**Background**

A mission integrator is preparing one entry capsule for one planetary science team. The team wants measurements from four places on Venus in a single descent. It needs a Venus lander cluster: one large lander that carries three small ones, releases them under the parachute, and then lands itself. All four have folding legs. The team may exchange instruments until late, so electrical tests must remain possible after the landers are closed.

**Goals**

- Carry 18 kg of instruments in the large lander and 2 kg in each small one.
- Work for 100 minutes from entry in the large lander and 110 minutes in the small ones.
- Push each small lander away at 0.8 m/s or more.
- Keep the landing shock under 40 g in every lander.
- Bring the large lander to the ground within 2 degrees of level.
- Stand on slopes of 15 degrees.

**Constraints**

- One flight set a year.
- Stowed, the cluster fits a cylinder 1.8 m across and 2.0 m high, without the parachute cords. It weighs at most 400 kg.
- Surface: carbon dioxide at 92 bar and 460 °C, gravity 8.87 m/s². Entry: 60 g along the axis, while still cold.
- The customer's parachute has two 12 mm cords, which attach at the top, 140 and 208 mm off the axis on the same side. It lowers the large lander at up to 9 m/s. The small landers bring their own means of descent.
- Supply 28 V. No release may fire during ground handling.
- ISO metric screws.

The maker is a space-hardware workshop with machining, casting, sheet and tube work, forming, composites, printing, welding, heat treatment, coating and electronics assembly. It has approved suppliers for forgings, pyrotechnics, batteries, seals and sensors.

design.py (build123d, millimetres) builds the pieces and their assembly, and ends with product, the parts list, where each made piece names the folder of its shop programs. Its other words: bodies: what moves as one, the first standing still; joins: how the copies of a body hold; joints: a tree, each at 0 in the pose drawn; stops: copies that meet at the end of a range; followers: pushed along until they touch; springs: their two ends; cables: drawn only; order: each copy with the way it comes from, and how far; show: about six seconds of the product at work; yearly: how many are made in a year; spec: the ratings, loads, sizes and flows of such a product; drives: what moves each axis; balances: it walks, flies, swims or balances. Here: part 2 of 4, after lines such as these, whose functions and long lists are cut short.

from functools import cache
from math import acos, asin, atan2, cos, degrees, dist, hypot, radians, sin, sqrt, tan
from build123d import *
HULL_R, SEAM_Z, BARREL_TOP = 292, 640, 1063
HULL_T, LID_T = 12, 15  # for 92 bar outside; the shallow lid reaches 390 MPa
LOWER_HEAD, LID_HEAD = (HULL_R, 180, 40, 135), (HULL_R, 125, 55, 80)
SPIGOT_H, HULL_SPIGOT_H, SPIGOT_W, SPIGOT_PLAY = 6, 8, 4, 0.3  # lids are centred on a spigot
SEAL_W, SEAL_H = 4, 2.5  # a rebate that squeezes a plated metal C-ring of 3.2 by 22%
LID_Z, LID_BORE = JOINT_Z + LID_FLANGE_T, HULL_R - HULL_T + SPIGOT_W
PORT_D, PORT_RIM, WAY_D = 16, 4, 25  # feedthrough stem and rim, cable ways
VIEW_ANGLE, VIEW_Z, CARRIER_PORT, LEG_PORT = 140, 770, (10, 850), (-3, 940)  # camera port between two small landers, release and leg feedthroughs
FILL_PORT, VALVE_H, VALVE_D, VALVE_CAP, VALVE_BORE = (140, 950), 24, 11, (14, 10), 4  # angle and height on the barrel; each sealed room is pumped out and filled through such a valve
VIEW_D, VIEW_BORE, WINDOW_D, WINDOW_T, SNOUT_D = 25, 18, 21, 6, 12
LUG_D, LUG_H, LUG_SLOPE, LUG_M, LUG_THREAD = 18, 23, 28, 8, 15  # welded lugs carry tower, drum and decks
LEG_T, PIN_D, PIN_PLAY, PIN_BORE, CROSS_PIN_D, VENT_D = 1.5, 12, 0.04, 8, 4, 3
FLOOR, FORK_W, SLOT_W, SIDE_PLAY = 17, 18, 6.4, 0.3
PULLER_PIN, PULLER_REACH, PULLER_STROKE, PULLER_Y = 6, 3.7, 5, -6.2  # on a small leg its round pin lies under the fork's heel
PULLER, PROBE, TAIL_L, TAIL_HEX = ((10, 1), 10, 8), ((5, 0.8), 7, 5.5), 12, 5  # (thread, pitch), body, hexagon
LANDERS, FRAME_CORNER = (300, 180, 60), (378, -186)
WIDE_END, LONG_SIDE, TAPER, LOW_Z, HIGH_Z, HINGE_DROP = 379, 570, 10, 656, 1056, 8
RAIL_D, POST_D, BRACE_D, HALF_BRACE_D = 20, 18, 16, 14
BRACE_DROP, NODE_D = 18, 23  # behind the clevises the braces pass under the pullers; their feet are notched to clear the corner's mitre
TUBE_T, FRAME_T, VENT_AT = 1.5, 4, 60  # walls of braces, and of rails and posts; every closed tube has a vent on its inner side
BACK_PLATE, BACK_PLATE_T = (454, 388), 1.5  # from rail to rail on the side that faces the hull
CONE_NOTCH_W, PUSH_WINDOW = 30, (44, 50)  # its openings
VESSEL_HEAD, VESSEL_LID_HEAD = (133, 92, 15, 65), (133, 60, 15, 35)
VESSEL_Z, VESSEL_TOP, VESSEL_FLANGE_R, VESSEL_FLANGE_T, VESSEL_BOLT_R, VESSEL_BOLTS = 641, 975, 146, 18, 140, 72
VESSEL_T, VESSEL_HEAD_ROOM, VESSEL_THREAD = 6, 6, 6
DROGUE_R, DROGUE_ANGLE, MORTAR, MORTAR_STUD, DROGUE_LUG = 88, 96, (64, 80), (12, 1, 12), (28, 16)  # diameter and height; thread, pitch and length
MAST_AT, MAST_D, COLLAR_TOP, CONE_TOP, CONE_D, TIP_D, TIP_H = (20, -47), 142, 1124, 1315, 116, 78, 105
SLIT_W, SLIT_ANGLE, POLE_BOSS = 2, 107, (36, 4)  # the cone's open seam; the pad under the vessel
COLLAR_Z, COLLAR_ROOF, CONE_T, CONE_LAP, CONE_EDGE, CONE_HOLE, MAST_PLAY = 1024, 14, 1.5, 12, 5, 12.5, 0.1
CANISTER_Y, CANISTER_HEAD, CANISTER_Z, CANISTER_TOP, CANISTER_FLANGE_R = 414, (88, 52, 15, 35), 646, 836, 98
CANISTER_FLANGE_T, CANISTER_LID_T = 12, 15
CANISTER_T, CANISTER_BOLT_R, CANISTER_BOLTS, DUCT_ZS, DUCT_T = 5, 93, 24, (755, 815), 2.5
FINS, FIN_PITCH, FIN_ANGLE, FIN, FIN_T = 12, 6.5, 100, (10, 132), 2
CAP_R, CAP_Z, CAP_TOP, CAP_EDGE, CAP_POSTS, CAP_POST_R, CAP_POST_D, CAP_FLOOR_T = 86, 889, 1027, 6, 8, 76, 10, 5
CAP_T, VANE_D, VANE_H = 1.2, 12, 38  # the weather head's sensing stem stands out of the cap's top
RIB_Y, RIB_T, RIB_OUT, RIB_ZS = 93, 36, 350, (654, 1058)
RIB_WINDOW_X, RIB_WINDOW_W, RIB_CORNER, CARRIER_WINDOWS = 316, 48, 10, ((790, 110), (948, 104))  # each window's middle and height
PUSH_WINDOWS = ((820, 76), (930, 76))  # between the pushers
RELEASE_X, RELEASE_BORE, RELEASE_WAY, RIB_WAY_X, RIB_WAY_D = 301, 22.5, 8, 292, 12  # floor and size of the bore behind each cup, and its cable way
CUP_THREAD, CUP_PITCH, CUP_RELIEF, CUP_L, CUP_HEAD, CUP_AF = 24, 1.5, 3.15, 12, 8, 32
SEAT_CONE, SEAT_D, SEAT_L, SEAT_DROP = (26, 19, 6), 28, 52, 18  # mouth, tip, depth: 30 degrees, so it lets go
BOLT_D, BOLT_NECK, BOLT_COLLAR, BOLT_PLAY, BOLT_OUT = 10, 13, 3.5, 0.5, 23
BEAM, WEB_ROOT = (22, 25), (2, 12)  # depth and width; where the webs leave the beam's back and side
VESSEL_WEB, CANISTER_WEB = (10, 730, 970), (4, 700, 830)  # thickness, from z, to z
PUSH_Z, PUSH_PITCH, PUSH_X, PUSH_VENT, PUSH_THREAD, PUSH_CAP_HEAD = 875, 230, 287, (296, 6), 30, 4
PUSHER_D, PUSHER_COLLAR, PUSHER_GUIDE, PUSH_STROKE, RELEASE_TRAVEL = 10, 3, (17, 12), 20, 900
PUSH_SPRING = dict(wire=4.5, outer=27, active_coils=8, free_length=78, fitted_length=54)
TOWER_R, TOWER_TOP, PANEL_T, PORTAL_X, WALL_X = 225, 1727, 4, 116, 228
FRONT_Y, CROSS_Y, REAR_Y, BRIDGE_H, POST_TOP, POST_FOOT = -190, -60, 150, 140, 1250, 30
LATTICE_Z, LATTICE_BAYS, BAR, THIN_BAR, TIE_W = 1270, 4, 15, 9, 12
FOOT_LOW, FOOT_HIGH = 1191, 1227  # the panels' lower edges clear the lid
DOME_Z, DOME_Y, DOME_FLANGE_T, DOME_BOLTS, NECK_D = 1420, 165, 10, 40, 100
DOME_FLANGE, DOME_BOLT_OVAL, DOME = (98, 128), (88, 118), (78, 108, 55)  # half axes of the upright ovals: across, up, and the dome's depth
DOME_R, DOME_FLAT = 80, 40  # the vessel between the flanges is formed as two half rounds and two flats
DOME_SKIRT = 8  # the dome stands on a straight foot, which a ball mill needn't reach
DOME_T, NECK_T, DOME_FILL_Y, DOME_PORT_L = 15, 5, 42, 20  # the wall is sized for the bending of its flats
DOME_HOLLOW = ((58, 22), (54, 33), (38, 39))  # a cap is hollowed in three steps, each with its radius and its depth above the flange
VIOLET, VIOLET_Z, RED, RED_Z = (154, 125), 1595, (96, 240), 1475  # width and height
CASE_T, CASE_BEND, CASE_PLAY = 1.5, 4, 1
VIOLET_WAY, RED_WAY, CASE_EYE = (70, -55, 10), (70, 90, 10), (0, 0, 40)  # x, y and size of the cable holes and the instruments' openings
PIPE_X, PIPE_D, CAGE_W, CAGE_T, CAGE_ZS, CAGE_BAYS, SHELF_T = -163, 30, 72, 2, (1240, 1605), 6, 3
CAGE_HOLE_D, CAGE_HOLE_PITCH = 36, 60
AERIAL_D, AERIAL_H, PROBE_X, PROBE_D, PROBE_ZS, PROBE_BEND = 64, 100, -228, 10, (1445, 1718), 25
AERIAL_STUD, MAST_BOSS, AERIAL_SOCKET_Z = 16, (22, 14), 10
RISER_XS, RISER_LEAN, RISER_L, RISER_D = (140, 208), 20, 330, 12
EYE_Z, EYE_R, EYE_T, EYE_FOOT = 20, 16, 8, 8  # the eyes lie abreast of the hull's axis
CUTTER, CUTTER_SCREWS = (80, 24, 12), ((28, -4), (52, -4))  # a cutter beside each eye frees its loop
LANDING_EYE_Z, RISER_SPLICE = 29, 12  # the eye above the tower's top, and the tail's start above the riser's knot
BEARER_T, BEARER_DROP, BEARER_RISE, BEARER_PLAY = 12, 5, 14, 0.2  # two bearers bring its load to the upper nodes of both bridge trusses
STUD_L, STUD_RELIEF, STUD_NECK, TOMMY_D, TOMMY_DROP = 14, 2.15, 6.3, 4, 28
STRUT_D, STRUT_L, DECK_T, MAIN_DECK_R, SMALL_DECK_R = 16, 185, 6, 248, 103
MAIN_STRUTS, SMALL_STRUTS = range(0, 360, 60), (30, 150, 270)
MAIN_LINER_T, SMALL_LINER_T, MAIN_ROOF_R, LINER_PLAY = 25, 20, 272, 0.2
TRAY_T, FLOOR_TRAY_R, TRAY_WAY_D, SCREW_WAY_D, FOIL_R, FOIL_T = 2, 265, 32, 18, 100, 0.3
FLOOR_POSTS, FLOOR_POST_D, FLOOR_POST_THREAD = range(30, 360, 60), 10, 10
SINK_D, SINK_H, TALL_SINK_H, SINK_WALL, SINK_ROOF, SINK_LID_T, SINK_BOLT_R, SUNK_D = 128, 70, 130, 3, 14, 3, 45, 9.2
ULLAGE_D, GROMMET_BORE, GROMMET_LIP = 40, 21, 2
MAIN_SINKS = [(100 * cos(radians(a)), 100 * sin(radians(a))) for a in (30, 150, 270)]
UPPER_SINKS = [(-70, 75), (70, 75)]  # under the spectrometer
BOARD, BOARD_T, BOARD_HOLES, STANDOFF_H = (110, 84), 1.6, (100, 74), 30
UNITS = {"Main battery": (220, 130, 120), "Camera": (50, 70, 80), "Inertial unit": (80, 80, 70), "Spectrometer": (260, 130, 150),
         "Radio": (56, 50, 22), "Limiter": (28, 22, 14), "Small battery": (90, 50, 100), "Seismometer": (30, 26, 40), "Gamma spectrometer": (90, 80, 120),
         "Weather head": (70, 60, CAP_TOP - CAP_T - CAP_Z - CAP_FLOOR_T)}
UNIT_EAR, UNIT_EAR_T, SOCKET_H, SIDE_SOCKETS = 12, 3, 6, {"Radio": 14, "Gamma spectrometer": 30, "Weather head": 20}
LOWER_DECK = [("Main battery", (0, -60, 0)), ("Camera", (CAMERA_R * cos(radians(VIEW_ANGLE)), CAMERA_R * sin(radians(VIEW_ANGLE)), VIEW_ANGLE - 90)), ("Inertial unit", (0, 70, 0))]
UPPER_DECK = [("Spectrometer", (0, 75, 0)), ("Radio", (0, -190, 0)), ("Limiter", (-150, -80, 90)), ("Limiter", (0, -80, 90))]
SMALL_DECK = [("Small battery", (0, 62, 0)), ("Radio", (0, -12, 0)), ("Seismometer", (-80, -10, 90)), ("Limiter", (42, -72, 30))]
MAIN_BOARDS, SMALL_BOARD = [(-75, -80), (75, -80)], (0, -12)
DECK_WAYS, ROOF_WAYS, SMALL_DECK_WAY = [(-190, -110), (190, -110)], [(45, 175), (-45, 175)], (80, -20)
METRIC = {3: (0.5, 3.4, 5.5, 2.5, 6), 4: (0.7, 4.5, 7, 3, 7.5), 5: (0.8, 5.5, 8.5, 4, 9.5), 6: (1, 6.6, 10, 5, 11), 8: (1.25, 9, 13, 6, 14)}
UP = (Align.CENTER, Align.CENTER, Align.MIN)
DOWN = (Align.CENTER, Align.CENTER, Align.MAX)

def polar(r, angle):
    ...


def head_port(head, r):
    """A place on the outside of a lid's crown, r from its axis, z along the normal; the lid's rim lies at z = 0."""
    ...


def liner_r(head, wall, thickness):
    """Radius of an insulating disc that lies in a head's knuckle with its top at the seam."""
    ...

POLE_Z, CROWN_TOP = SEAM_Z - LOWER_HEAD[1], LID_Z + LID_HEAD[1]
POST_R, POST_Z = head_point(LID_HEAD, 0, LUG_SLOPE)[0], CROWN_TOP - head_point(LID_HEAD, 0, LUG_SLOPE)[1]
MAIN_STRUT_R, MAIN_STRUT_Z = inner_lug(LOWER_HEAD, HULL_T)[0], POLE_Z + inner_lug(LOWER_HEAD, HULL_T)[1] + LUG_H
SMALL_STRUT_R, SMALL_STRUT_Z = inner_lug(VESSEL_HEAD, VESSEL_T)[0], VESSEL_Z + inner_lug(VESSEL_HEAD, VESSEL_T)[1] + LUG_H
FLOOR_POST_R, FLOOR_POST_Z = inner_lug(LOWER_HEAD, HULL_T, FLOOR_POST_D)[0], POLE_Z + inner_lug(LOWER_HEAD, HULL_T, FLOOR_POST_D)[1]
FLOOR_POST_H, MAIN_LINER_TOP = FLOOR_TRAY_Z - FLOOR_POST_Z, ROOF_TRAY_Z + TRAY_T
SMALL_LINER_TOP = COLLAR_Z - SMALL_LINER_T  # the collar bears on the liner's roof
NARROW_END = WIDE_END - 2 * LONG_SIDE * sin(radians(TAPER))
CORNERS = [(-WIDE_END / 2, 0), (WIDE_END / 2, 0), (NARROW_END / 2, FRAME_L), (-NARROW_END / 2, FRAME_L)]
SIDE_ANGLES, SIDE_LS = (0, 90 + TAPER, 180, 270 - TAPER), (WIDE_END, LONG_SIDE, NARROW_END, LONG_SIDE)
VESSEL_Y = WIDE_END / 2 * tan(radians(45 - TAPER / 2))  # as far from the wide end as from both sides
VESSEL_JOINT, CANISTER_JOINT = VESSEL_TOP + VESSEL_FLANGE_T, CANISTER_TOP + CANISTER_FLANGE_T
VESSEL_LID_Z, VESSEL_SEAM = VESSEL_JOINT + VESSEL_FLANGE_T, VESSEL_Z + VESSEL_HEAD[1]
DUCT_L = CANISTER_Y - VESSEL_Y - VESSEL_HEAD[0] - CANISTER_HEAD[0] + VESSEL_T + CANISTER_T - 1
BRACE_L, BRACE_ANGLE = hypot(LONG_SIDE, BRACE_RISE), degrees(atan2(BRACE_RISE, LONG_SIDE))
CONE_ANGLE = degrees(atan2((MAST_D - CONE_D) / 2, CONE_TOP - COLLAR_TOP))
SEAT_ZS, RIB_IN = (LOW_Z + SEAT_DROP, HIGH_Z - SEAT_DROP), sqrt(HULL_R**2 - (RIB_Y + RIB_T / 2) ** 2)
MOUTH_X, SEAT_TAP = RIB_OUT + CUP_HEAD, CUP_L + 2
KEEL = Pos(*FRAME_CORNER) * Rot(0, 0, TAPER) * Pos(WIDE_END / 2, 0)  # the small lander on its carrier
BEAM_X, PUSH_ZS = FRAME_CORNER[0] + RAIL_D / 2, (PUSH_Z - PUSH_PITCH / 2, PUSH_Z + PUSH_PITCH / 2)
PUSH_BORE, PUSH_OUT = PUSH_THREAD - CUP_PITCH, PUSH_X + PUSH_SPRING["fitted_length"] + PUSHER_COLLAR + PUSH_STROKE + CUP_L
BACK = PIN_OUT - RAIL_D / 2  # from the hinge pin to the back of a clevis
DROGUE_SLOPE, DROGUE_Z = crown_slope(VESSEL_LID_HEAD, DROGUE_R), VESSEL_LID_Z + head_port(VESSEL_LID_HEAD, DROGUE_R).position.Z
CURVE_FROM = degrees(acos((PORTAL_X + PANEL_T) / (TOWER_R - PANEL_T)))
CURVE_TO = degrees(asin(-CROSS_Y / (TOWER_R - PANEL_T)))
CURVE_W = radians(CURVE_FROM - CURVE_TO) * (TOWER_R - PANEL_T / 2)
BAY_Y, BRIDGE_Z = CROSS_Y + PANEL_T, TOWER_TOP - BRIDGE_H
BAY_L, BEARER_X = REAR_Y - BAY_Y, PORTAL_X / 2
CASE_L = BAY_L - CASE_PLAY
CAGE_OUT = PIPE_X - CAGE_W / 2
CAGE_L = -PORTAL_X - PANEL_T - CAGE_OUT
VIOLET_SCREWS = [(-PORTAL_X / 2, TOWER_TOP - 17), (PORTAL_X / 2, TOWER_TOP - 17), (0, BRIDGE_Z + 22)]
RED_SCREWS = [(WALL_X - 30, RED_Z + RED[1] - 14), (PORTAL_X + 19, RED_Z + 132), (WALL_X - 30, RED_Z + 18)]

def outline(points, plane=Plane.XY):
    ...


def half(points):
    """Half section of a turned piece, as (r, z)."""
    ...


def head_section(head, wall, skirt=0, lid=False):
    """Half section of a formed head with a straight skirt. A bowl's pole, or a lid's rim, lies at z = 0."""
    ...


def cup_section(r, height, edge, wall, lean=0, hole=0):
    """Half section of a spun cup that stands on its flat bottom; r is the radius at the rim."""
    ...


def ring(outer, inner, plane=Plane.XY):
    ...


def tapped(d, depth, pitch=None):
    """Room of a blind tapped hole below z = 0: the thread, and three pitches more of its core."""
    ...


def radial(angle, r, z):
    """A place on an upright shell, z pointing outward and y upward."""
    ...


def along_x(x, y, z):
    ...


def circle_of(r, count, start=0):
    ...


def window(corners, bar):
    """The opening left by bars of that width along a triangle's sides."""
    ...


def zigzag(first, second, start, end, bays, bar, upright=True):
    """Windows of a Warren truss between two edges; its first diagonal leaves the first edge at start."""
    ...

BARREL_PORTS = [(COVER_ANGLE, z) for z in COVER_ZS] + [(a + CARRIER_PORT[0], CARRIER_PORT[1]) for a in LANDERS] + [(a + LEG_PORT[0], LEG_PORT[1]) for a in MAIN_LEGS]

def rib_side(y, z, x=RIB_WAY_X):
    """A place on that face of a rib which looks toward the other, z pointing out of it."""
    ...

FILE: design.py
def rib(y, windows, pushers=()):
    """A bracket whose back is hollowed to the barrel. Behind each cup it holds a separation bolt or the umbilical; bores and cable ways"""
    with BuildPart() as bracket:
        with BuildSketch(Plane.XZ.offset(-y)) as side:
            with Locations((RIB_IN - 1, RIB_ZS[0])):
                Rectangle(RIB_OUT - RIB_IN + 1, RIB_ZS[1] - RIB_ZS[0], align=Align.MIN)
            for z in pushers:
                with Locations((RIB_OUT, z)):
                    Rectangle(PUSH_OUT - RIB_OUT, RIB_T, align=(Align.MIN, Align.CENTER))
                fillet([side.vertices().sort_by_distance((RIB_OUT, z + edge))[0] for edge in (-RIB_T / 2, RIB_T / 2)], RIB_CORNER)
            for z, height in windows:
                with Locations((RIB_WINDOW_X, z)):
                    RectangleRounded(RIB_WINDOW_W, height, RIB_CORNER, mode=Mode.SUBTRACT)
        extrude(amount=RIB_T / 2, both=True)
        Cylinder(HULL_R, BARREL_TOP, align=UP, mode=Mode.SUBTRACT)
        for z in SEAT_ZS:
            with Locations(along_x(RIB_OUT, y, z)):
                CounterBoreHole(RELEASE_BORE / 2, CUP_THREAD / 2, SEAT_TAP, RIB_OUT - RELEASE_X)
                Hole(RELEASE_WAY / 2, RIB_OUT - RIB_WAY_X)
            with Locations(rib_side(y, z)):
                Hole(RIB_WAY_D / 2, (RIB_T + RIB_WAY_D) / 2)
        for z in pushers:
            with Locations(along_x(PUSH_OUT, y, z)):
                CounterBoreHole(PUSH_BORE / 2, PUSH_THREAD / 2, SEAT_TAP, PUSH_OUT - PUSH_X)
            with Locations(rib_side(y, z, PUSH_VENT[0])):
                Hole(PUSH_VENT[1] / 2, RIB_T / 2)
    return bracket.part


def make_carrier_rib():
    return rib(-RIB_Y, CARRIER_WINDOWS)


def make_push_rib():
    """Two lugs on its face are bored for the pushers and vented"""
    return rib(RIB_Y, PUSH_WINDOWS, PUSH_ZS)


def gland(thread, head, bore):
    r = thread / 2
    with BuildPart() as nut:
        with BuildSketch():
            RegularPolygon(CUP_AF / 2, 6, major_radius=False)
        extrude(amount=head)
        revolve(half([(0, 0), (r - 1.2, 0), (r - 1.2, -CUP_RELIEF), (r, -CUP_RELIEF), (r, 1.2 - CUP_L), (r - 1.2, -CUP_L), (0, -CUP_L)]))
        Hole(bore / 2, CUP_L + head)
    return nut.part


def make_seat_cup():
    mouth, tip, depth = SEAT_CONE
    floor = CUP_HEAD - depth - 1
    with BuildPart() as cup:
        add(gland(CUP_THREAD, CUP_HEAD, BOLT_NECK + BOLT_PLAY))
        revolve(half([(0, CUP_HEAD), (mouth / 2, CUP_HEAD), ((tip - (mouth - tip) / depth) / 2, floor), (0, floor)]), mode=Mode.SUBTRACT)
    return cup.part


def make_push_cap():
    """Guides a pusher and stops it."""
    return gland(PUSH_THREAD, PUSH_CAP_HEAD, PUSHER_D)


def make_seat_cone():
    """Welded to a rail of the small frame"""
    (mouth, tip, depth), bore, room = SEAT_CONE, (BOLT_D + BOLT_PLAY) / 2, (BOLT_NECK + BOLT_PLAY) / 2
    ledge = BOLT_COLLAR + BOLT_PLAY - depth
    with BuildPart() as cone:
        revolve(half([(room, -depth), (tip / 2, -depth), (mouth / 2, 0), (mouth / 2, 1), (SEAT_D / 2, 1), (SEAT_D / 2, SEAT_L), (bore, SEAT_L), (bore, ledge), (room, ledge)]))
        with Locations((0, SEAT_DROP, FRAME_CORNER[0] - MOUTH_X)):
            Cylinder(RAIL_D / 2, 2 * SEAT_D, rotation=(0, 90, 0), mode=Mode.SUBTRACT)
    return cone.part


def make_pusher():
    r, collar, tip = PUSHER_D / 2 - 0.05, PUSH_BORE / 2 - 0.15, BEAM_X - PUSH_X - PUSH_SPRING["fitted_length"]
    guide, length = PUSHER_GUIDE[0] / 2, PUSHER_GUIDE[1]
    with BuildPart() as pusher:
        revolve(half([(0, -length), (guide - 1, -length), (guide, 1 - length), (guide, 0), (collar, 0), (collar, PUSHER_COLLAR), (r, PUSHER_COLLAR), (r, tip - 1), (r - 1, tip), (0, tip)]))
    return pusher.part


def make_seat_beam():
    """Notched for a cone at each end."""
    span = SEAT_ZS[1] - SEAT_ZS[0]
    with BuildPart() as beam:
        with BuildSketch():
            Rectangle(span, BEAM[1])
            with Locations((-span / 2, 0), (span / 2, 0)):
                Circle(SEAT_D / 2, mode=Mode.SUBTRACT)
        extrude(amount=BEAM[0])
    return beam.part


def web_run(root, face, centre_y, r):
    """From a root on the beam's face of that heading, square on to a shell: place, length, and the bevel at the root."""
    run = (KEEL * Pos(0, centre_y)).position - Vector(root)
    angle = degrees(atan2(run.Y, run.X))
    return Pos(*root) * Rot(0, 0, angle), run.length - r, angle - face


VESSEL_RUN = web_run((BEAM_X + BEAM[0], RIB_Y + WEB_ROOT[0]), 0, VESSEL_Y, VESSEL_HEAD[0])
CANISTER_RUN = web_run((BEAM_X + WEB_ROOT[1], RIB_Y + BEAM[1] / 2), 90, CANISTER_Y, CANISTER_HEAD[0])


def web(size, run):
    t, (_, length, bevel) = size[0] / 2, run
    with BuildPart() as strip:
        extrude(outline([(-t * tan(radians(bevel)), -t), (length, -t), (length, t), (t * tan(radians(bevel)), t)]), size[2] - size[1], dir=(0, 0, 1))
    return strip.part


def make_vessel_web():
    return web(VESSEL_WEB, VESSEL_RUN)


def make_canister_web():
    return web(CANISTER_WEB, CANISTER_RUN)


# ---------------------------------------------------------------- small frame
# Length, and the angles of the corners at both ends
LONG_RAIL, WIDE_RAIL, NARROW_RAIL = (LONG_SIDE, 90 - TAPER, 90 + TAPER), (WIDE_END, 90 - TAPER, 90 - TAPER), (NARROW_END, 90 + TAPER, 90 + TAPER)


def rail_outline(length, first, second):
    slant = [RAIL_D / tan(radians(a / 2)) for a in (first, second)]
    return [(0, 0), (0, -RAIL_D), (length, -RAIL_D), (length, 0), (length - slant[1], RAIL_D), (slant[0], RAIL_D)]


def vent(d):
    return radial(90, d / 2, 0) * Pos(-VENT_AT, 0)


def rail(length, first, second):
    """Notched for the post at each end and mitred against its neighbour."""
    with BuildPart() as tube:
        extrude(ring(RAIL_D, RAIL_D - 2 * FRAME_T, Plane.YZ), length)
        extrude(outline(rail_outline(length, first, second)), RAIL_D, both=True, mode=Mode.INTERSECT)
        with Locations((0, 0), (length, 0)):
            Hole(POST_D / 2, RAIL_D)
        with Locations(vent(RAIL_D)):
            Hole(VENT_D / 2, 2 * FRAME_T)
    return tube.part


def make_long_rail():
    return rail(*LONG_RAIL)


def make_wide_rail():
    return rail(*WIDE_RAIL)


def make_narrow_rail():
    return rail(*NARROW_RAIL)


def make_corner_post():
    with BuildPart() as post:
        extrude(ring(POST_D, POST_D - 2 * FRAME_T), HIGH_Z - LOW_Z + RAIL_D)
    return post.part


def brace(d, length, copes):
    """A tube along x, notched for the tubes that it meets: (place, diameter), each along the z of its place."""
    with BuildPart() as tube:
        extrude(ring(d, d - 2 * TUBE_T, Plane.YZ), length)
        for at, other in copes:
            with Locations(at):
                Hole(other / 2, 3 * d)
        with Locations(vent(d)):
            Hole(VENT_D / 2, 2 * TUBE_T)
    return tube.part


def cope(x, tilt, d):
    return Pos(x, 0, 0) * Rot(0, tilt, 0), d


FOOT_COPES = [cope(0, BRACE_ANGLE, POST_D), cope(0, BRACE_ANGLE - 90, RAIL_D), (Rot(90, 0, 0), NODE_D)]  # in a lower corner
BRACE_COPES = [*FOOT_COPES, cope(BRACE_L, BRACE_ANGLE, POST_D)]
LOWER_BRACE_COPES = [*FOOT_COPES, cope(BRACE_L / 2, 2 * BRACE_ANGLE - 90, BRACE_D)]
UPPER_BRACE_COPES = [cope(0, -BRACE_ANGLE, POST_D), cope(BRACE_L / 2, 90 - 2 * BRACE_ANGLE, BRACE_D)]


def make_brace():
    return brace(BRACE_D, BRACE_L, BRACE_COPES)


def make_lower_half_brace():
    return brace(HALF_BRACE_D, BRACE_L / 2, LOWER_BRACE_COPES)


def make_upper_half_brace():
    return brace(HALF_BRACE_D, BRACE_L / 2, UPPER_BRACE_COPES)


def make_back_plate():
    """In the carrier's y and z; it is notched for the four cones, and the pushers pass through it."""
    middle = (LOW_Z + HIGH_Z) / 2
    with BuildPart() as plate:
        with BuildSketch():
            with Locations((FRAME_CORNER[1] + LONG_SIDE / 2, middle)):
                RectangleRounded(*BACK_PLATE, 4)
            with Locations(*[(y, z) for y in (-RIB_Y, RIB_Y) for z in (LOW_Z, HIGH_Z)]):
                SlotCenterToCenter(2 * SEAT_DROP, CONE_NOTCH_W, rotation=90, mode=Mode.SUBTRACT)
            with Locations(*[(RIB_Y, z) for z in PUSH_ZS]):
                RectangleRounded(*PUSH_WINDOW, 4, mode=Mode.SUBTRACT)
        extrude(amount=BACK_PLATE_T)
    return plate.part


# ---------------------------------------------------------------- small vessels
VESSEL_PORTS = [Rot(0, 0, a) * head_port(VESSEL_LID_HEAD, 70) for a in (58, 150, 186, 27)]  # two feedthroughs, safing socket and fill valve
CONE_SCREWS = [radial(a, MAST_D / 2 - CONE_LAP / 2 * tan(radians(CONE_ANGLE)), CONE_LAP / 2) * Rot(-CONE_ANGLE, 0, 0) for a in (60, 180, 300)]
VESSEL_SCREWS, CANISTER_SCREWS = circle_of(VESSEL_BOLT_R, VESSEL_BOLTS, 180 / VESSEL_BOLTS), circle_of(CANISTER_BOLT_R, CANISTER_BOLTS, 180 / CANISTER_BOLTS)

def make_vessel():
    with BuildPart() as vessel:
        revolve(head_section(VESSEL_HEAD, VESSEL_T, VESSEL_TOP - VESSEL_SEAM))
        with Locations(*[radial(90, VESSEL_HEAD[0], z - VESSEL_Z) for z in DUCT_ZS]):
            Hole(WAY_D / 2, 2 * VESSEL_T)
    return vessel.part


def make_pole_boss():
    with BuildPart() as boss:
        Cylinder(POLE_BOSS[0] / 2, POLE_BOSS[1], align=UP)
    return boss.part


def make_vessel_flange():
    bore, spigot, top = VESSEL_HEAD[0] - VESSEL_T, VESSEL_HEAD[0] - VESSEL_T + SPIGOT_W - SPIGOT_PLAY, VESSEL_FLANGE_T + SPIGOT_H
    with BuildPart() as flange:
        revolve(half([(bore, 0), (VESSEL_FLANGE_R, 0), (VESSEL_FLANGE_R, VESSEL_FLANGE_T), (spigot, VESSEL_FLANGE_T), (spigot, top - 1), (spigot - 1, top), (bore, top)]))
        with Locations(*[(x, y, VESSEL_FLANGE_T) for x, y in VESSEL_SCREWS]):
            CounterBoreHole((3 - METRIC[3][0]) / 2, 1.5, VESSEL_THREAD, VESSEL_FLANGE_T)  # drilled through, tapped part way
    return flange.part


def make_vessel_lid_flange():
    bore, rim = VESSEL_HEAD[0] - VESSEL_T + SPIGOT_W, VESSEL_FLANGE_R
    with BuildPart() as flange:
        revolve(half([(bore + SEAL_W, 0), (rim, 0), (rim, VESSEL_FLANGE_T), (bore - SPIGOT_W, VESSEL_FLANGE_T), (bore - SPIGOT_W, SPIGOT_H + 1),
                      (bore, SPIGOT_H + 1), (bore, SEAL_H), (bore + SEAL_W, SEAL_H)]))
        with Locations(*[(x, y, VESSEL_FLANGE_T) for x, y in VESSEL_SCREWS]):
            CounterBoreHole(METRIC[3][1] / 2, METRIC[3][4] / 2, VESSEL_HEAD_ROOM, VESSEL_FLANGE_T)
    return flange.part


def make_vessel_lid():
    with BuildPart() as lid:
        revolve(head_section(VESSEL_LID_HEAD, VESSEL_T, lid=True))
        with Locations(MAST_AT):
            Hole(MAST_D / 2 + MAST_PLAY, 2 * VESSEL_LID_HEAD[1])
        with Locations(*VESSEL_PORTS):
            Hole(PORT_D / 2, VESSEL_T + 2)
    return lid.part


def make_drogue_lug():
    """Mitred to the lid, and tapped for the mortar's stud"""
    d, height = DROGUE_LUG
    with BuildPart() as lug:
        extrude(ring(d, MORTAR_STUD[0], Plane.XY.offset(height)), -height - d)
        split(bisect_by=Plane.XY.rotated((0, DROGUE_SLOPE, 0)))
    return lug.part


def make_mast_collar():
    r, height = MAST_D / 2, COLLAR_TOP - COLLAR_Z
    lap, roof = r - CONE_T / cos(radians(CONE_ANGLE)) - 0.15, height + CONE_LAP - COLLAR_ROOF
    with BuildPart() as collar:
        revolve(half([(r - VESSEL_T, 0), (r, 0), (r, height), (lap, height), (lap - CONE_LAP * tan(radians(CONE_ANGLE)), height + CONE_LAP),
                      (PORT_D / 2, height + CONE_LAP), (PORT_D / 2, roof), (r - VESSEL_T, roof)]))
        with Locations(*[Pos(0, 0, height) * at * Pos(0, 0, -CONE_T) for at in CONE_SCREWS]):
            add(tapped(3, 8), mode=Mode.SUBTRACT)
    return collar.part


def make_mast_cone():
    """Drawn as it is spun, top down."""
    with BuildPart() as cone:
        revolve(cup_section(MAST_D / 2, CONE_TOP - COLLAR_TOP, CONE_EDGE, CONE_T, CONE_ANGLE, CONE_HOLE))
        with Locations((0, 0, CONE_TOP - COLLAR_TOP)):
            Box(2 * MAST_D, 2 * MAST_D, 2, align=UP, mode=Mode.SUBTRACT)
        with Locations(*[Pos(0, 0, CONE_TOP - COLLAR_TOP) * Rot(180, 0, 0) * at for at in CONE_SCREWS]):
            Hole(METRIC[3][1] / 2, 3)
        with BuildSketch(Plane.YZ):
            SlotCenterPoint((0, CONE_TOP - COLLAR_TOP), (0, CONE_EDGE + SLIT_W), SLIT_W)
        extrude(amount=MAST_D, mode=Mode.SUBTRACT)
    return cone.part


def make_canister():
    with BuildPart() as canister:
        revolve(head_section(CANISTER_HEAD, CANISTER_T, CANISTER_TOP - CANISTER_Z - CANISTER_HEAD[1]))
        with Locations(*[radial(270, CANISTER_HEAD[0], z - CANISTER_Z) for z in DUCT_ZS]):
            Hole(WAY_D / 2, 2 * CANISTER_T)
    return canister.part


def make_canister_flange():
    bore, t = CANISTER_HEAD[0] - CANISTER_T, CANISTER_FLANGE_T
    with BuildPart() as flange:
        revolve(half([(bore, 0), (CANISTER_FLANGE_R, 0), (CANISTER_FLANGE_R, t), (bore + SEAL_W, t), (bore + SEAL_W, t - SEAL_H), (bore, t - SEAL_H)]))
        with Locations(*CANISTER_SCREWS):
            Hole(1.5, t)
    return flange.part


def ear_holes(name, x=0, y=0, angle=0):
    """The two screws of a bought box."""
    return [(x + dx, y + dy) for dx, dy in circle_of(UNITS[name][0] / 2 + UNIT_EAR / 2, 2, angle)]


def make_canister_lid():
    spigot, t = CANISTER_HEAD[0] - CANISTER_T - SPIGOT_PLAY, CANISTER_LID_T
    with BuildPart() as lid:
        revolve(half([(PORT_D / 2, -SPIGOT_H), (spigot - 1, -SPIGOT_H), (spigot, 1 - SPIGOT_H), (spigot, 0), (CANISTER_FLANGE_R, 0), (CANISTER_FLANGE_R, t), (PORT_D / 2, t)]))
        with Locations(*[(x, y, t) for x, y in CANISTER_SCREWS]):
            CounterBoreHole(METRIC[3][1] / 2, METRIC[3][4] / 2, 3, t)
        with Locations(*[Pos(x, y, -SPIGOT_H) * Rot(180, 0, 0) for x, y in ear_holes("Gamma spectrometer")]):
            add(tapped(4, 8), mode=Mode.SUBTRACT)
    return lid.part


def make_duct():
    """Ties the canister to the vessel, and takes the leads"""
    with BuildPart() as duct:
        extrude(ring(WAY_D, WAY_D - 2 * DUCT_T), DUCT_L)
    return duct.part


def make_fin():
    with BuildPart() as fin:
        Box(*FIN, FIN_T, align=Align.MIN)
    return fin.part


def make_cap_post():
    with BuildPart() as post:
        Cylinder(CAP_POST_D / 2, CAP_Z - CANISTER_JOINT - CANISTER_LID_T, align=UP)
    return post.part


def make_cap_floor():
    with BuildPart() as floor:
        with BuildSketch():
            Circle(CAP_R - CAP_T - 0.15)
            with Locations((0, 50), (0, -50)):  # gas way and cable way
                Circle(WAY_D / 2, mode=Mode.SUBTRACT)
            with Locations(*ear_holes("Weather head")):
                Circle(2, mode=Mode.SUBTRACT)
        extrude(amount=CAP_FLOOR_T)
    return floor.part


def make_cap():
    with BuildPart() as cap:
        revolve(cup_section(CAP_R, CAP_TOP - CAP_Z, CAP_EDGE, CAP_T, hole=CONE_HOLE))
    return cap.part


SIDES = [Pos(*corner) * Rot(0, 0, heading) for corner, heading in zip(CORNERS, SIDE_ANGLES)]


def boss(size, thread):
    """Tapped through, and welded under a thin plate"""
    with BuildPart() as piece:
        extrude(ring(size[0], thread), size[1])
    return piece.part


# ---------------------------------------------------------------- tower
DOME_QUARTER = Edge.make_ellipse(*DOME_BOLT_OVAL).positions([k / DOME_BOLTS for k in range(DOME_BOLTS // 4 + 1)])  # evenly spaced along the oval
DOME_SCREWS = sorted({(round(i * at.X, 1) + 0.0, round(j * at.Y, 1) + 0.0) for at in DOME_QUARTER for i in (-1, 1) for j in (-1, 1)}, key=lambda p: atan2(p[1], p[0]))


def curved_windows(side):
    """In the flat, from the panel's left edge as seen from outside."""
    return zigzag(*(0, CURVE_W)[::-side], TOWER_TOP, LATTICE_Z - BAR, LATTICE_BAYS, BAR)


def curved_start(side):
    return -CURVE_FROM if side > 0 else 180 + CURVE_TO


def curved_panel(side):
    mid = TOWER_R - PANEL_T / 2
    at = lambda s, z: (*polar(mid, curved_start(side) + degrees(s / mid)), z)
    rolled = lambda a, b: Edge.make_spline([at(a[0] + (b[0] - a[0]) * k / 6, a[1] + (b[1] - a[1]) * k / 6) for k in range(7)])
    blank = Face.extrude(Edge.make_three_point_arc(*[at(s, FOOT_LOW) for s in (0, CURVE_W / 2, CURVE_W)]), (0, 0, TOWER_TOP - FOOT_LOW))
    pierced = blank.make_holes([Wire([rolled(w[k - 1], w[k]) for k in range(3)]) for w in curved_windows(side)])
    with BuildPart() as panel:
        thicken(pierced, PANEL_T / 2, both=True)
    return panel.part


def make_left_panel():
    return curved_panel(-1)


def make_right_panel():
    return curved_panel(1)


def lattice(points, windows, thickness=PANEL_T):
    with BuildPart() as panel:
        extrude(outline(points), thickness, dir=(0, 0, 1))
        for corners in windows:
            extrude(outline(corners), thickness, dir=(0, 0, 1), mode=Mode.SUBTRACT)
    return panel.part


def bridge_windows(bar):
    return zigzag(BRIDGE_Z, TOWER_TOP, -PORTAL_X - bar / 2, PORTAL_X + bar / 2, 4, bar, upright=False)


def make_front_truss():
    return lattice([(-PORTAL_X, BRIDGE_Z), (PORTAL_X, BRIDGE_Z), (PORTAL_X, TOWER_TOP), (-PORTAL_X, TOWER_TOP)], zigzag(BRIDGE_Z, TOWER_TOP, -PORTAL_X, PORTAL_X, 4, THIN_BAR, upright=False))


def portal():
    leg = [(PORTAL_X, BRIDGE_Z), (PORTAL_X, FOOT_HIGH), (WALL_X, FOOT_LOW), (WALL_X, TOWER_TOP)]
    windows = [w for side in (-1, 1) for w in zigzag(side * WALL_X, side * PORTAL_X, TOWER_TOP, LATTICE_Z - BAR, LATTICE_BAYS, BAR)]
    return lattice(leg + [(-x, z) for x, z in leg[::-1]], windows + bridge_windows(THIN_BAR))


def make_cross_wall():
    return portal()


def make_rear_wall():
    """The same portal, with pads for the boxes' screws"""
    with BuildPart() as wall:
        add(portal())
        with Locations(*VIOLET_SCREWS, *RED_SCREWS):
            Cylinder(17, PANEL_T, align=UP)
            Hole(METRIC[4][1] / 2, PANEL_T)
    return wall.part


def make_side_panel():
    return lattice([(FRONT_Y, FOOT_LOW), (CROSS_Y, FOOT_HIGH), (CROSS_Y, TOWER_TOP), (FRONT_Y, TOWER_TOP)], zigzag(FRONT_Y, CROSS_Y, TOWER_TOP, FOOT_HIGH, LATTICE_BAYS + 1, TIE_W))


def make_bay_panel():
    return lattice([(BAY_Y, FOOT_HIGH), (REAR_Y, FOOT_HIGH), (REAR_Y, TOWER_TOP), (BAY_Y, TOWER_TOP)], zigzag(BAY_Y, REAR_Y, TOWER_TOP, FOOT_HIGH, LATTICE_BAYS, TIE_W))


def make_bridge_tie():
    with BuildPart() as tie:
        Box(TIE_W, CROSS_Y - FRONT_Y - PANEL_T, PANEL_T, align=(Align.CENTER, Align.MIN, Align.MIN))
    return tie.part


def make_tower_post():
    height = POST_TOP - POST_Z - LUG_H
    with BuildPart() as post:
        Cylinder(LUG_D / 2, height, align=UP)
        with Locations((0, 0, height)):
            CounterBoreHole(METRIC[LUG_M][1] / 2, METRIC[LUG_M][4] / 2, height - POST_FOOT, height)
    return post.part


def eye_plate(corners):
    """Its origin is the eye; it is tapped for a cutter."""
    with BuildPart() as eye:
        with BuildSketch():
            with BuildLine():
                Polyline(*corners, close=True)
            make_face()
            Circle(RISER_D / 2 + 1, mode=Mode.SUBTRACT)
            with Locations(*CUTTER_SCREWS):
                Circle(2, mode=Mode.SUBTRACT)
        extrude(amount=EYE_T)
    return eye.part


def make_riser_eye():
    """Bridges cross wall and rear wall."""
    front, rear, foot = CROSS_Y, REAR_Y + PANEL_T, EYE_FOOT - EYE_Z
    return eye_plate([(front, -EYE_Z), (rear, -EYE_Z), (rear, foot), (EYE_R, EYE_R), (-EYE_R / 2, EYE_R), (front, foot)])


def make_landing_eye():
    """Stands between the bearers, with a shoulder on each. It is welded up their sides, which leaves the cutter's seat clear"""
    inner, outer, shoulder = BEARER_X - BEARER_T / 2 - BEARER_PLAY, BEARER_X + BEARER_T / 2, BEARER_RISE - LANDING_EYE_Z
    side = [(inner, -LANDING_EYE_Z), (inner, shoulder), (outer, shoulder), (outer, EYE_R / 4), (EYE_R / 2, EYE_R)]
    return eye_plate(side + [(-x, z) for x, z in side[::-1]])


def make_eye_bearer():
    """Drops in between cross wall and rear wall, with a foot on each"""
    front, rear, inner = CROSS_Y, REAR_Y + PANEL_T, (BAY_Y + BEARER_PLAY, REAR_Y - BEARER_PLAY)
    underside = [(front, 0), (inner[0], 0), (inner[0], -BEARER_DROP), (inner[1], -BEARER_DROP), (inner[1], 0), (rear, 0)]
    with BuildPart() as bearer:
        extrude(outline(underside + [(rear, EYE_FOOT), (EYE_R, BEARER_RISE), (-EYE_R, BEARER_RISE), (front, EYE_FOOT)]), BEARER_T)
    return bearer.part


SADDLE_Z = DOME_Z - DOME_FLAT / 2 - CROWN_TOP
NECK_VENT = radial(90, NECK_D / 2, 20)  # the neck is open to the atmosphere, so it presses no ring load on the lid


def make_neck():
    with BuildPart() as neck:
        extrude(ring(NECK_D, NECK_D - 2 * NECK_T), SADDLE_Z - DOME_R / 2)
        with Locations(Plane.XZ.shift_origin((0, 0, SADDLE_Z))):
            Hole(DOME_R, NECK_D)
        with Locations(NECK_VENT):
            Hole(VENT_D, 2 * NECK_T)
    return neck.part


def racetrack(r, inner=0, z=0):
    """The tower vessel's section, at that radius of its half rounds."""
    with BuildSketch(Plane.XY.offset(z)) as sketch:
        SlotCenterToCenter(DOME_FLAT, 2 * r, rotation=90)
        if inner:
            SlotCenterToCenter(DOME_FLAT, 2 * inner, rotation=90, mode=Mode.SUBTRACT)
    return sketch.sketch


DOME_BORE, DOME_RISE = DOME_R - DOME_T, DOME[2] - DOME_SKIRT


def oval_dome():
    with BuildPart() as dome:
        Cylinder(DOME_RISE, DOME_SKIRT, align=UP)
        with Locations((0, 0, DOME_SKIRT)):
            Sphere(DOME_RISE, arc_size1=0, align=UP)
        scale(by=(DOME[0] / DOME_RISE, DOME[1] / DOME_RISE, 1))
    return dome.part


def make_tower_vessel():
    with BuildPart() as tube:
        extrude(racetrack(DOME_R, DOME_BORE), DOME_Y - DOME_FLANGE_T, both=True)
    return tube.part


def make_tower_flange():
    with BuildPart() as flange:
        with BuildSketch():
            Ellipse(*DOME_FLANGE)
            add(racetrack(DOME_BORE), mode=Mode.SUBTRACT)
        extrude(amount=-DOME_FLANGE_T)
        extrude(racetrack(DOME_BORE + SEAL_W), -SEAL_H, mode=Mode.SUBTRACT)
        with Locations(*DOME_SCREWS):
            Hole(1.5, DOME_FLANGE_T)
    return flange.part


def make_tower_cap():
    t = DOME_FLANGE_T
    with BuildPart() as cap:
        with BuildSketch():
            Ellipse(*DOME_FLANGE)
        extrude(amount=t)
        extrude(racetrack(DOME_BORE - SPIGOT_PLAY), -SPIGOT_H)
        with Locations((0, 0, t)):
            add(oval_dome())
        for r, depth in DOME_HOLLOW:
            extrude(racetrack(r, z=-SPIGOT_H), SPIGOT_H + t + depth, mode=Mode.SUBTRACT)
        with Locations(*[(x, y, t) for x, y in DOME_SCREWS]):
            CounterBoreHole(METRIC[3][1] / 2, METRIC[3][4] / 2, 3, t)
    return cap.part


DOME_FILL_Z = DOME_RISE * sqrt(1 - (DOME_FILL_Y / DOME[1]) ** 2)
DOME_PORTS = [Pos(0, 0, DOME_FLANGE_T + DOME[2]), Pos(0, DOME_FILL_Y, DOME_FLANGE_T + DOME_SKIRT + DOME_FILL_Z) * Rot(-degrees(atan2(DOME_FILL_Y / DOME[1] ** 2, DOME_FILL_Z / DOME_RISE**2)), 0, 0)]


def make_rear_cap():
    """The laser cell's lead and capillary enter at its pole, and the fill valve stands above them"""
    with BuildPart() as cap:
        add(make_tower_cap())
        with Locations(*DOME_PORTS):
            Hole(PORT_D / 2, DOME_PORT_L)
    return cap.part


def channel(web, leg, length, t, bend):
    """A folded U along y: the web's outside on z = 0, the legs rising."""
    with BuildPart() as folded:
        with BuildSketch(Plane.XZ):
            with Locations((0, leg)):
                RectangleRounded(web, 2 * leg, bend)
                RectangleRounded(web - 2 * t, 2 * (leg - t), bend - t, mode=Mode.SUBTRACT)
            Rectangle(2 * web, leg, align=(Align.CENTER, Align.MIN), mode=Mode.INTERSECT)
        extrude(amount=length / 2, both=True)
    return folded.part


def case_half(size, holes, *openings):
    with BuildPart() as case:
        add(channel(*size, CASE_T, CASE_BEND))
        if holes[0]:
            with Locations(*holes[0]):
                Hole(METRIC[4][1] / 2, 2 * CASE_T)
        for x, y, d in openings:
            with Locations((x, y)):
                Hole(d / 2, 2 * CASE_T)
        if holes[1]:
            with Locations(*[Plane.YZ.offset(size[0] / 2).location * Pos(y, z) for y, z in holes[1]]):
                Hole(METRIC[4][1] / 2, 2 * CASE_T)
    return case.part


# Each box is two folded shells: (web, legs, length), then holes in the web and in one leg
VIOLET_TRAY = (CASE_L, VIOLET[1], VIOLET[0]), ([], [(-x, z - VIOLET_Z) for x, z in VIOLET_SCREWS])
VIOLET_HOOD = (VIOLET[0], VIOLET[1] - CASE_BEND, CASE_L - 2 * CASE_T - CASE_PLAY), ([(0, -60), (0, 60)], [])
RED_TRAY = (CASE_L, RED[0], RED[1]), ([], [(RED_Z + RED[1] / 2 - z, PORTAL_X + PANEL_T + RED[0] - x) for x, z in RED_SCREWS])
RED_HOOD = (RED[1], RED[0] - CASE_BEND, CASE_L - 2 * CASE_T - CASE_PLAY), ([], [(y, RED[0] / 2) for y in (-60, 60)])


def make_violet_tray():
    return case_half(*VIOLET_TRAY, VIOLET_WAY)


def make_violet_hood():
    return case_half(*VIOLET_HOOD, CASE_EYE)


def make_red_tray():
    return case_half(*RED_TRAY, RED_WAY, CASE_EYE)


def make_red_hood():
    return case_half(*RED_HOOD)


def cage_windows(start, end):
    """Crossed bars: four windows a bay, as (across, along)."""
    length, middle = CAGE_ZS[1] - CAGE_ZS[0] - THIN_BAR, (start + end) / 2
    levels = [length * (k / CAGE_BAYS - 0.5) for k in range(CAGE_BAYS + 1)]
    bays = [([(start, a), (end, a), (end, b), (start, b)], (middle, (a + b) / 2)) for a, b in zip(levels, levels[1:])]
    return [window([corners[k - 1], corners[k], centre], 6) for corners, centre in bays for k in range(4)]


CAGE_LEG_WINDOWS = cage_windows(12, CAGE_L - 3)
CAGE_HOLES = [(0, PROBE_ZS[0] - sum(CAGE_ZS) / 2 + CAGE_HOLE_PITCH * k) for k in range(-2, 3)]  # the gas probe passes the middle one


def make_mast_cage():
    with BuildPart() as cage:
        add(channel(CAGE_W, CAGE_L, CAGE_ZS[1] - CAGE_ZS[0], CAGE_T, 6 * CAGE_T))
        extrude([outline([p[::-1] for p in corners], Plane.YZ).face() for corners in CAGE_LEG_WINDOWS], CAGE_W, both=True, mode=Mode.SUBTRACT)
        with Locations(*CAGE_HOLES):
            Hole(CAGE_HOLE_D / 2, 2 * CAGE_T)
    return cage.part


def make_mast_shelf():
    """Tops the cage, carries the aerial and steadies the probe."""
    with BuildPart() as shelf:
        with BuildSketch():
            with Locations((CAGE_OUT, 0)):
                Rectangle(CAGE_L, CAGE_W, align=(Align.MIN, Align.CENTER))
            with Locations(((PROBE_X + CAGE_OUT) / 2, 0)):
                SlotCenterToCenter(CAGE_OUT - PROBE_X, PROBE_D + 8)
            with Locations((PROBE_X, 0)):
                Circle(PROBE_D / 2 + 0.1, mode=Mode.SUBTRACT)
            with Locations((PIPE_X, 0)):
                Circle(CONE_HOLE / 2, mode=Mode.SUBTRACT)
        extrude(amount=SHELF_T)
    return shelf.part


def make_mast_boss():
    return boss(MAST_BOSS, 12)


def make_mast_pipe():
    with BuildPart() as pipe:
        extrude(ring(PIPE_D, PIPE_D - 2 * TUBE_T), CAGE_ZS[1] - CAGE_ZS[0])
        with Locations(radial(180, PIPE_D / 2, PROBE_ZS[0] - CAGE_ZS[0])):
            Hole(PROBE_D / 2, 4)
    return pipe.part


PROBE_RUN = PIPE_X - PIPE_D / 2 + 3 - PROBE_X


def make_gas_probe():
    with BuildPart() as probe:
        with BuildLine(Plane.XZ) as path:
            FilletPolyline((0, PROBE_ZS[1] - PROBE_ZS[0]), (0, 0), (PROBE_RUN, 0), radius=PROBE_BEND)
        sweep(ring(PROBE_D, PROBE_D - 2 * TUBE_T, Plane.XY.offset(PROBE_ZS[1] - PROBE_ZS[0])), path.line)
    return probe.part


# ---------------------------------------------------------------- inside the vessels
def make_strut():
    r, stud, neck = STRUT_D / 2, LUG_M / 2, STUD_NECK / 2
    with BuildPart() as strut:
        revolve(half([(0, -STUD_L), (neck, -STUD_L), (stud, stud - neck - STUD_L), (stud, -STUD_RELIEF), (neck, -STUD_RELIEF), (neck, 0), (r, 0), (r, STRUT_L), (0, STRUT_L)]))
        with Locations((0, 0, STRUT_L)):
            add(tapped(LUG_M, LUG_THREAD), mode=Mode.SUBTRACT)
        with Locations(radial(0, r, STRUT_L - TOMMY_DROP)):
            Hole(TOMMY_D / 2, STRUT_D)
    return strut.part


def sink_screws(x=0, y=0):
    return [(x + dx, y + dy) for dx, dy in circle_of(SINK_BOLT_R, 3, 90)]


def board_holes(x, y):
    return [(x + i * BOARD_HOLES[0] / 2, y + j * BOARD_HOLES[1] / 2) for i in (-1, 1) for j in (-1, 1)]


def deck(r, struts, units, boards, sinks, ways):
    """Its top face lies at z = 0."""
    with BuildPart() as plate:
        Cylinder(r, DECK_T, align=DOWN)
        for spots, d in ((struts, METRIC[LUG_M][1]), ([p for name, at in units for p in ear_holes(name, *at)], 4), ([p for at in boards for p in board_holes(*at)], 3), (ways, WAY_D)):
            if spots:
                with Locations(*spots):
                    Hole(d / 2, DECK_T)
        if sinks:
            with Locations(*[p for at in sinks for p in sink_screws(*at)]):
                CounterSinkHole(METRIC[4][1] / 2, SUNK_D / 2, DECK_T, 90)
    return plate.part


MAIN_STRUT_SPOTS = [polar(MAIN_STRUT_R, a) for a in MAIN_STRUTS]
SMALL_STRUT_SPOTS = [polar(SMALL_STRUT_R, a) for a in SMALL_STRUTS]
FLOOR_POST_SPOTS = [polar(FLOOR_POST_R, a) for a in FLOOR_POSTS]


def make_lower_deck():
    return deck(MAIN_DECK_R, MAIN_STRUT_SPOTS, LOWER_DECK, [], MAIN_SINKS, DECK_WAYS)


def make_upper_deck():
    return deck(MAIN_DECK_R, MAIN_STRUT_SPOTS, UPPER_DECK, MAIN_BOARDS, UPPER_SINKS, DECK_WAYS)

def make_small_deck():
    return deck(SMALL_DECK_R, SMALL_STRUT_SPOTS, SMALL_DECK, [SMALL_BOARD], [(0, 0)], [SMALL_DECK_WAY])


def sink(height):
    """A can of salt hydrate that melts at 30 C; it hangs under a deck."""
    r, bore = SINK_D / 2, SINK_D / 2 - SINK_WALL
    with BuildPart() as can:
        revolve(half([(0, 0), (r, 0), (r, -height), (bore + 1, -height), (bore + 1, SINK_LID_T - height), (bore, SINK_LID_T - height), (bore, -SINK_ROOF), (0, -SINK_ROOF)]))
        with Locations(*sink_screws()):
            add(tapped(4, 8), mode=Mode.SUBTRACT)
    return can.part


def make_heat_sink():
    return sink(SINK_H)


def make_tall_heat_sink():
    return sink(TALL_SINK_H)


def make_heat_sink_lid():
    with BuildPart() as lid:
        Cylinder(SINK_D / 2 - SINK_WALL + 0.9, SINK_LID_T, align=UP)
    return lid.part


def make_salt_cake(height):
    """The hole leaves it room to swell as it melts."""
    with BuildPart() as cake:
        extrude(ring(SINK_D - 2 * SINK_WALL - 1, ULLAGE_D), height - SINK_ROOF - SINK_LID_T)
    return cake.part


# A sleeve is (outer radius, thickness, height, windows as (angle, z, size)).
MAIN_SLEEVE = (HULL_R - HULL_T - LINER_PLAY, MAIN_LINER_T, MAIN_LINER_TOP - SEAM_Z,
               [(a, z - SEAM_Z, 26) for a, z in BARREL_PORTS + [FILL_PORT, (VIEW_ANGLE, VIEW_Z)]])
SMALL_SLEEVE = (VESSEL_HEAD[0] - VESSEL_T - LINER_PLAY, SMALL_LINER_T, SMALL_LINER_TOP - VESSEL_SEAM, [(90, DUCT_ZS[1] - VESSEL_SEAM, 22)])
TOWER_LINER_R, TOWER_LINER_L = DOME_BORE - 0.5, 2 * (DOME_Y - SPIGOT_H - SMALL_LINER_T)


def sleeve(r, t, height, windows):
    with BuildPart() as liner:
        extrude(ring(2 * r, 2 * (r - t)), height)
        for angle, z, size in windows:
            arc = degrees(size / (r - t / 2))
            opening = half([(r - t - 1, z - size / 2), (r + 1, z - size / 2), (r + 1, z + size / 2), (r - t - 1, z + size / 2)])
            revolve(Rot(0, 0, angle - arc / 2) * opening, revolution_arc=arc, mode=Mode.SUBTRACT)
    return liner.part


def disc(r, t, *holes):
    """holes: (places, diameter)"""
    with BuildPart() as plate:
        Cylinder(r, t, align=UP)
        for spots, d in holes:
            with Locations(*spots):
                Hole(d / 2, t)
    return plate.part


def make_main_liner():
    return sleeve(*MAIN_SLEEVE)


def make_small_liner():
    return sleeve(*SMALL_SLEEVE)


def make_tower_liner():
    with BuildPart() as liner:
        extrude(racetrack(TOWER_LINER_R, TOWER_LINER_R - SMALL_LINER_T), TOWER_LINER_L)
    return liner.part


def make_main_liner_disc():
    return disc(liner_r(LOWER_HEAD, HULL_T, MAIN_LINER_T), MAIN_LINER_T, (MAIN_STRUT_SPOTS, WAY_D), (FLOOR_POST_SPOTS, SCREW_WAY_D))


def make_main_liner_roof():
    return disc(MAIN_ROOF_R, MAIN_LINER_T, (MAIN_STRUT_SPOTS, SCREW_WAY_D), (ROOF_WAYS, WAY_D))


def make_small_liner_disc():
    return disc(liner_r(VESSEL_HEAD, VESSEL_T, SMALL_LINER_T), SMALL_LINER_T, (SMALL_STRUT_SPOTS, WAY_D))


def make_tower_liner_disc():
    with BuildPart() as plate:
        extrude(racetrack(TOWER_LINER_R), SMALL_LINER_T)
        Hole(WAY_D / 2, SMALL_LINER_T)
    return plate.part


def make_floor_tray():
    """It lies on the liner's hot side, and so keeps clear of the struts."""
    return disc(FLOOR_TRAY_R, TRAY_T, (MAIN_STRUT_SPOTS, WAY_D), (FLOOR_POST_SPOTS, METRIC[4][1]))


def make_floor_post():
    with BuildPart() as post:
        with Locations((0, 0, FLOOR_POST_H)):
            Cylinder(FLOOR_POST_D / 2, FLOOR_POST_H + FLOOR_POST_D, align=DOWN)
            add(tapped(4, FLOOR_POST_THREAD), mode=Mode.SUBTRACT)
        split(bisect_by=Plane.XY.rotated((0, LUG_SLOPE, 0)))
    return post.part


def make_roof_tray():
    """It lies on the liner's cold side, on a third tier of struts. Its cable ways are wider than the roof's, so no lead touches an edge."""
    return disc(MAIN_DECK_R, TRAY_T, (MAIN_STRUT_SPOTS, METRIC[LUG_M][1]), (ROOF_WAYS, TRAY_WAY_D))


def make_liner_foil():
    return disc(FOIL_R, FOIL_T, (SMALL_STRUT_SPOTS, TRAY_WAY_D))


def make_sequencer_board():
    with BuildPart() as board:
        Box(*BOARD, BOARD_T, align=UP)
        with Locations(*board_holes(0, 0)):
            Hole(1.6, BOARD_T)
    return board.part


# ---------------------------------------------------------------- bought parts
def make_cap_screw(d, length):
    """ISO 4762"""
    with BuildPart() as screw:
        Cylinder(d / 2, length, align=DOWN)
        Cylinder(METRIC[d][2] / 2, d, align=UP)
        with BuildSketch(Plane.XY.offset(d)):
            RegularPolygon(METRIC[d][3] / 2, 6, major_radius=False)
        extrude(amount=-0.55 * d, mode=Mode.SUBTRACT)
    return screw.part


def make_button_screw(d, length):
    """ISO 7380"""
    with BuildPart() as screw:
        revolve(half([(0, -length), (d / 2, -length), (d / 2, 0), (0.95 * d, 0), (0.95 * d, 0.1 * d), (0.75 * d, 0.35 * d), (0.4 * d, 0.55 * d), (0, 0.55 * d)]))
    return screw.part


def make_set_screw(length):
    """ISO 4026 M4"""
    with BuildPart() as screw:
        revolve(half([(0, 0), (2, 0), (2, 0.45 - length), (1.55, -length), (0, -length)]))
    return screw.part


def make_sunk_screw(length):
    """ISO 10642 M4"""
    with BuildPart() as screw:
        revolve(half([(0, -length), (2, -length), (2, -2.48), (4.48, 0), (0, 0)]))
    return screw.part


def make_nut(d, across, height):
    with BuildPart() as nut:
        with BuildSketch():
            RegularPolygon(across / 2, 6, major_radius=False)
            Circle(d / 2, mode=Mode.SUBTRACT)
        extrude(amount=height)
    return nut.part


def make_standoff():
    with BuildPart() as standoff:
        with BuildSketch():
            RegularPolygon(2.75, 6, major_radius=False)
        extrude(amount=STANDOFF_H)
        Cylinder(1.5, DECK_T - 1, align=DOWN)
        with Locations((0, 0, STANDOFF_H)):
            Hole(1.5, 8)
    return standoff.part


def make_tube(outer, inner, length):
    """Spring pin, about its middle."""
    with BuildPart() as tube:
        extrude(ring(outer, inner), length / 2, both=True)
    return tube.part


def make_grommet():
    bore, hole, lip = GROMMET_BORE / 2, WAY_D / 2, WAY_D / 2 + GROMMET_LIP
    with BuildPart() as grommet:
        revolve(half([(bore, GROMMET_LIP), (lip, GROMMET_LIP), (lip, 0), (hole, 0), (hole, -DECK_T), (lip, -DECK_T), (lip, -DECK_T - GROMMET_LIP), (bore, -DECK_T - GROMMET_LIP)]))
    return grommet.part


# Each C-ring is drawn and ordered by its mean diameter, which lies in the middle of its rebate
SEAL_DS = {"Hull seal": 2 * LID_BORE + SEAL_W, "Vessel seal": 2 * (VESSEL_HEAD[0] - VESSEL_T + SPIGOT_W) + SEAL_W, "Canister seal": 2 * (CANISTER_HEAD[0] - CANISTER_T) + SEAL_W}
TOWER_SEAL_D, SEAL_T = 2 * DOME_BORE + SEAL_W, 0.4


def make_seal(name):
    """Plated metal C-ring as fitted, open toward the pressure outside."""
    a, b, t = (SEAL_DS[name] - SEAL_W) / 2 + SEAL_T, (SEAL_DS[name] + SEAL_W) / 2 - SEAL_T, SEAL_T
    with BuildPart() as seal:
        revolve(half([(a, 0), (b, 0), (b, t), (a + t, t), (a + t, SEAL_H - t), (b, SEAL_H - t), (b, SEAL_H), (a, SEAL_H)]))
    return seal.part


def make_tower_seal():
    """The same ring, formed as a racetrack."""
    inner, outer = DOME_BORE + SEAL_T, DOME_BORE + SEAL_W - SEAL_T
    with BuildPart() as seal:
        extrude(racetrack(outer, inner), SEAL_H)
        extrude(racetrack(outer + 1, inner + SEAL_T, SEAL_T), SEAL_H - 2 * SEAL_T, mode=Mode.SUBTRACT)
    return seal.part


def make_port(head_h=8, d=PORT_D):
    """Weld-in feedthrough, viewport or safing socket: the stem points to -z."""
    with BuildPart() as port:
        Cylinder(d / 2 - 0.05, HULL_T - 1, align=DOWN)
        Cylinder(d / 2 + PORT_RIM, head_h, align=UP)
        chamfer(port.edges().sort_by(Axis.Z)[-1], 2)
    return port.part


def make_fill_valve():
    """Shut on its metal seat; the cap over its union is the second seal."""
    with BuildPart() as valve:
        add(make_port(4))
        Cylinder(VALVE_D / 2, VALVE_H, align=UP)
        with BuildSketch(Plane.XY.offset(VALVE_H)):
            RegularPolygon(VALVE_CAP[0] / 2, 6, major_radius=False)
        extrude(amount=-VALVE_CAP[1])
        Cylinder(VALVE_BORE / 2, HULL_T, align=DOWN, mode=Mode.SUBTRACT)
    return valve.part


def make_viewport():
    """The window lies on a shoulder, under a lip."""
    with BuildPart() as sleeve:
        add(make_port(WINDOW_T + 1, VIEW_D))
        Hole(VIEW_BORE / 2, HULL_T)
        add(make_window(), mode=Mode.SUBTRACT)
    return sleeve.part


def make_window():
    with BuildPart() as sapphire:
        Cylinder(WINDOW_D / 2, WINDOW_T, align=UP)
    return sapphire.part


SEAT_NOSE, PULLER_GUIDE = BACK - FLOOR - 0.5, 15


def screwed_in(seat):
    """Threaded nose, body and hexagon of a puller or latch probe."""
    (thread, _), body, across = seat
    with BuildPart() as case:
        Cylinder(thread / 2, SEAT_NOSE, align=UP)
        Cylinder(body / 2, TAIL_L - TAIL_HEX, align=DOWN)
        with BuildSketch():
            RegularPolygon(across / 2, 6, major_radius=False)
        extrude(amount=-TAIL_L)
    return case.part


def make_latch_probe():
    return screwed_in(PROBE)


def make_puller_case():
    with BuildPart() as case:
        add(screwed_in(PULLER))
        with Locations((0, 0, BACK - FLOOR)):
            Hole(PULLER_PIN / 2 + 0.03, PULLER_GUIDE + PULLER_STROKE)
    return case.part


def make_puller_pin():
    with BuildPart() as pin:
        with Locations((0, 0, BACK - FLOOR + PULLER_REACH)):
            Cylinder(PULLER_PIN / 2, PULLER_GUIDE + PULLER_REACH, align=DOWN)
    return pin.part


RELEASE_L, PARTING_X, ROD_L = RIB_OUT - RELEASE_X - CUP_L, MOUTH_X - SEAT_CONE[2], SEAT_CONE[2] + SEAT_L + BOLT_OUT


def make_release_case():
    """The half of a separation bolt, or of the umbilical, that stays behind the cup."""
    with BuildPart() as case:
        Cylinder(RELEASE_BORE / 2 - 0.1, RELEASE_L, align=UP)
        Cylinder(BOLT_NECK / 2, PARTING_X - RELEASE_X, align=UP)
    return case.part


def make_release_rod():
    """The half that leaves: collar and nut keep it in the cone, flush with the tip. It is long enough to draw the pushers in."""
    with BuildPart() as rod:
        Cylinder(BOLT_D / 2, ROD_L, align=UP)
        Cylinder(BOLT_NECK / 2, BOLT_COLLAR, align=UP)
    return rod.part
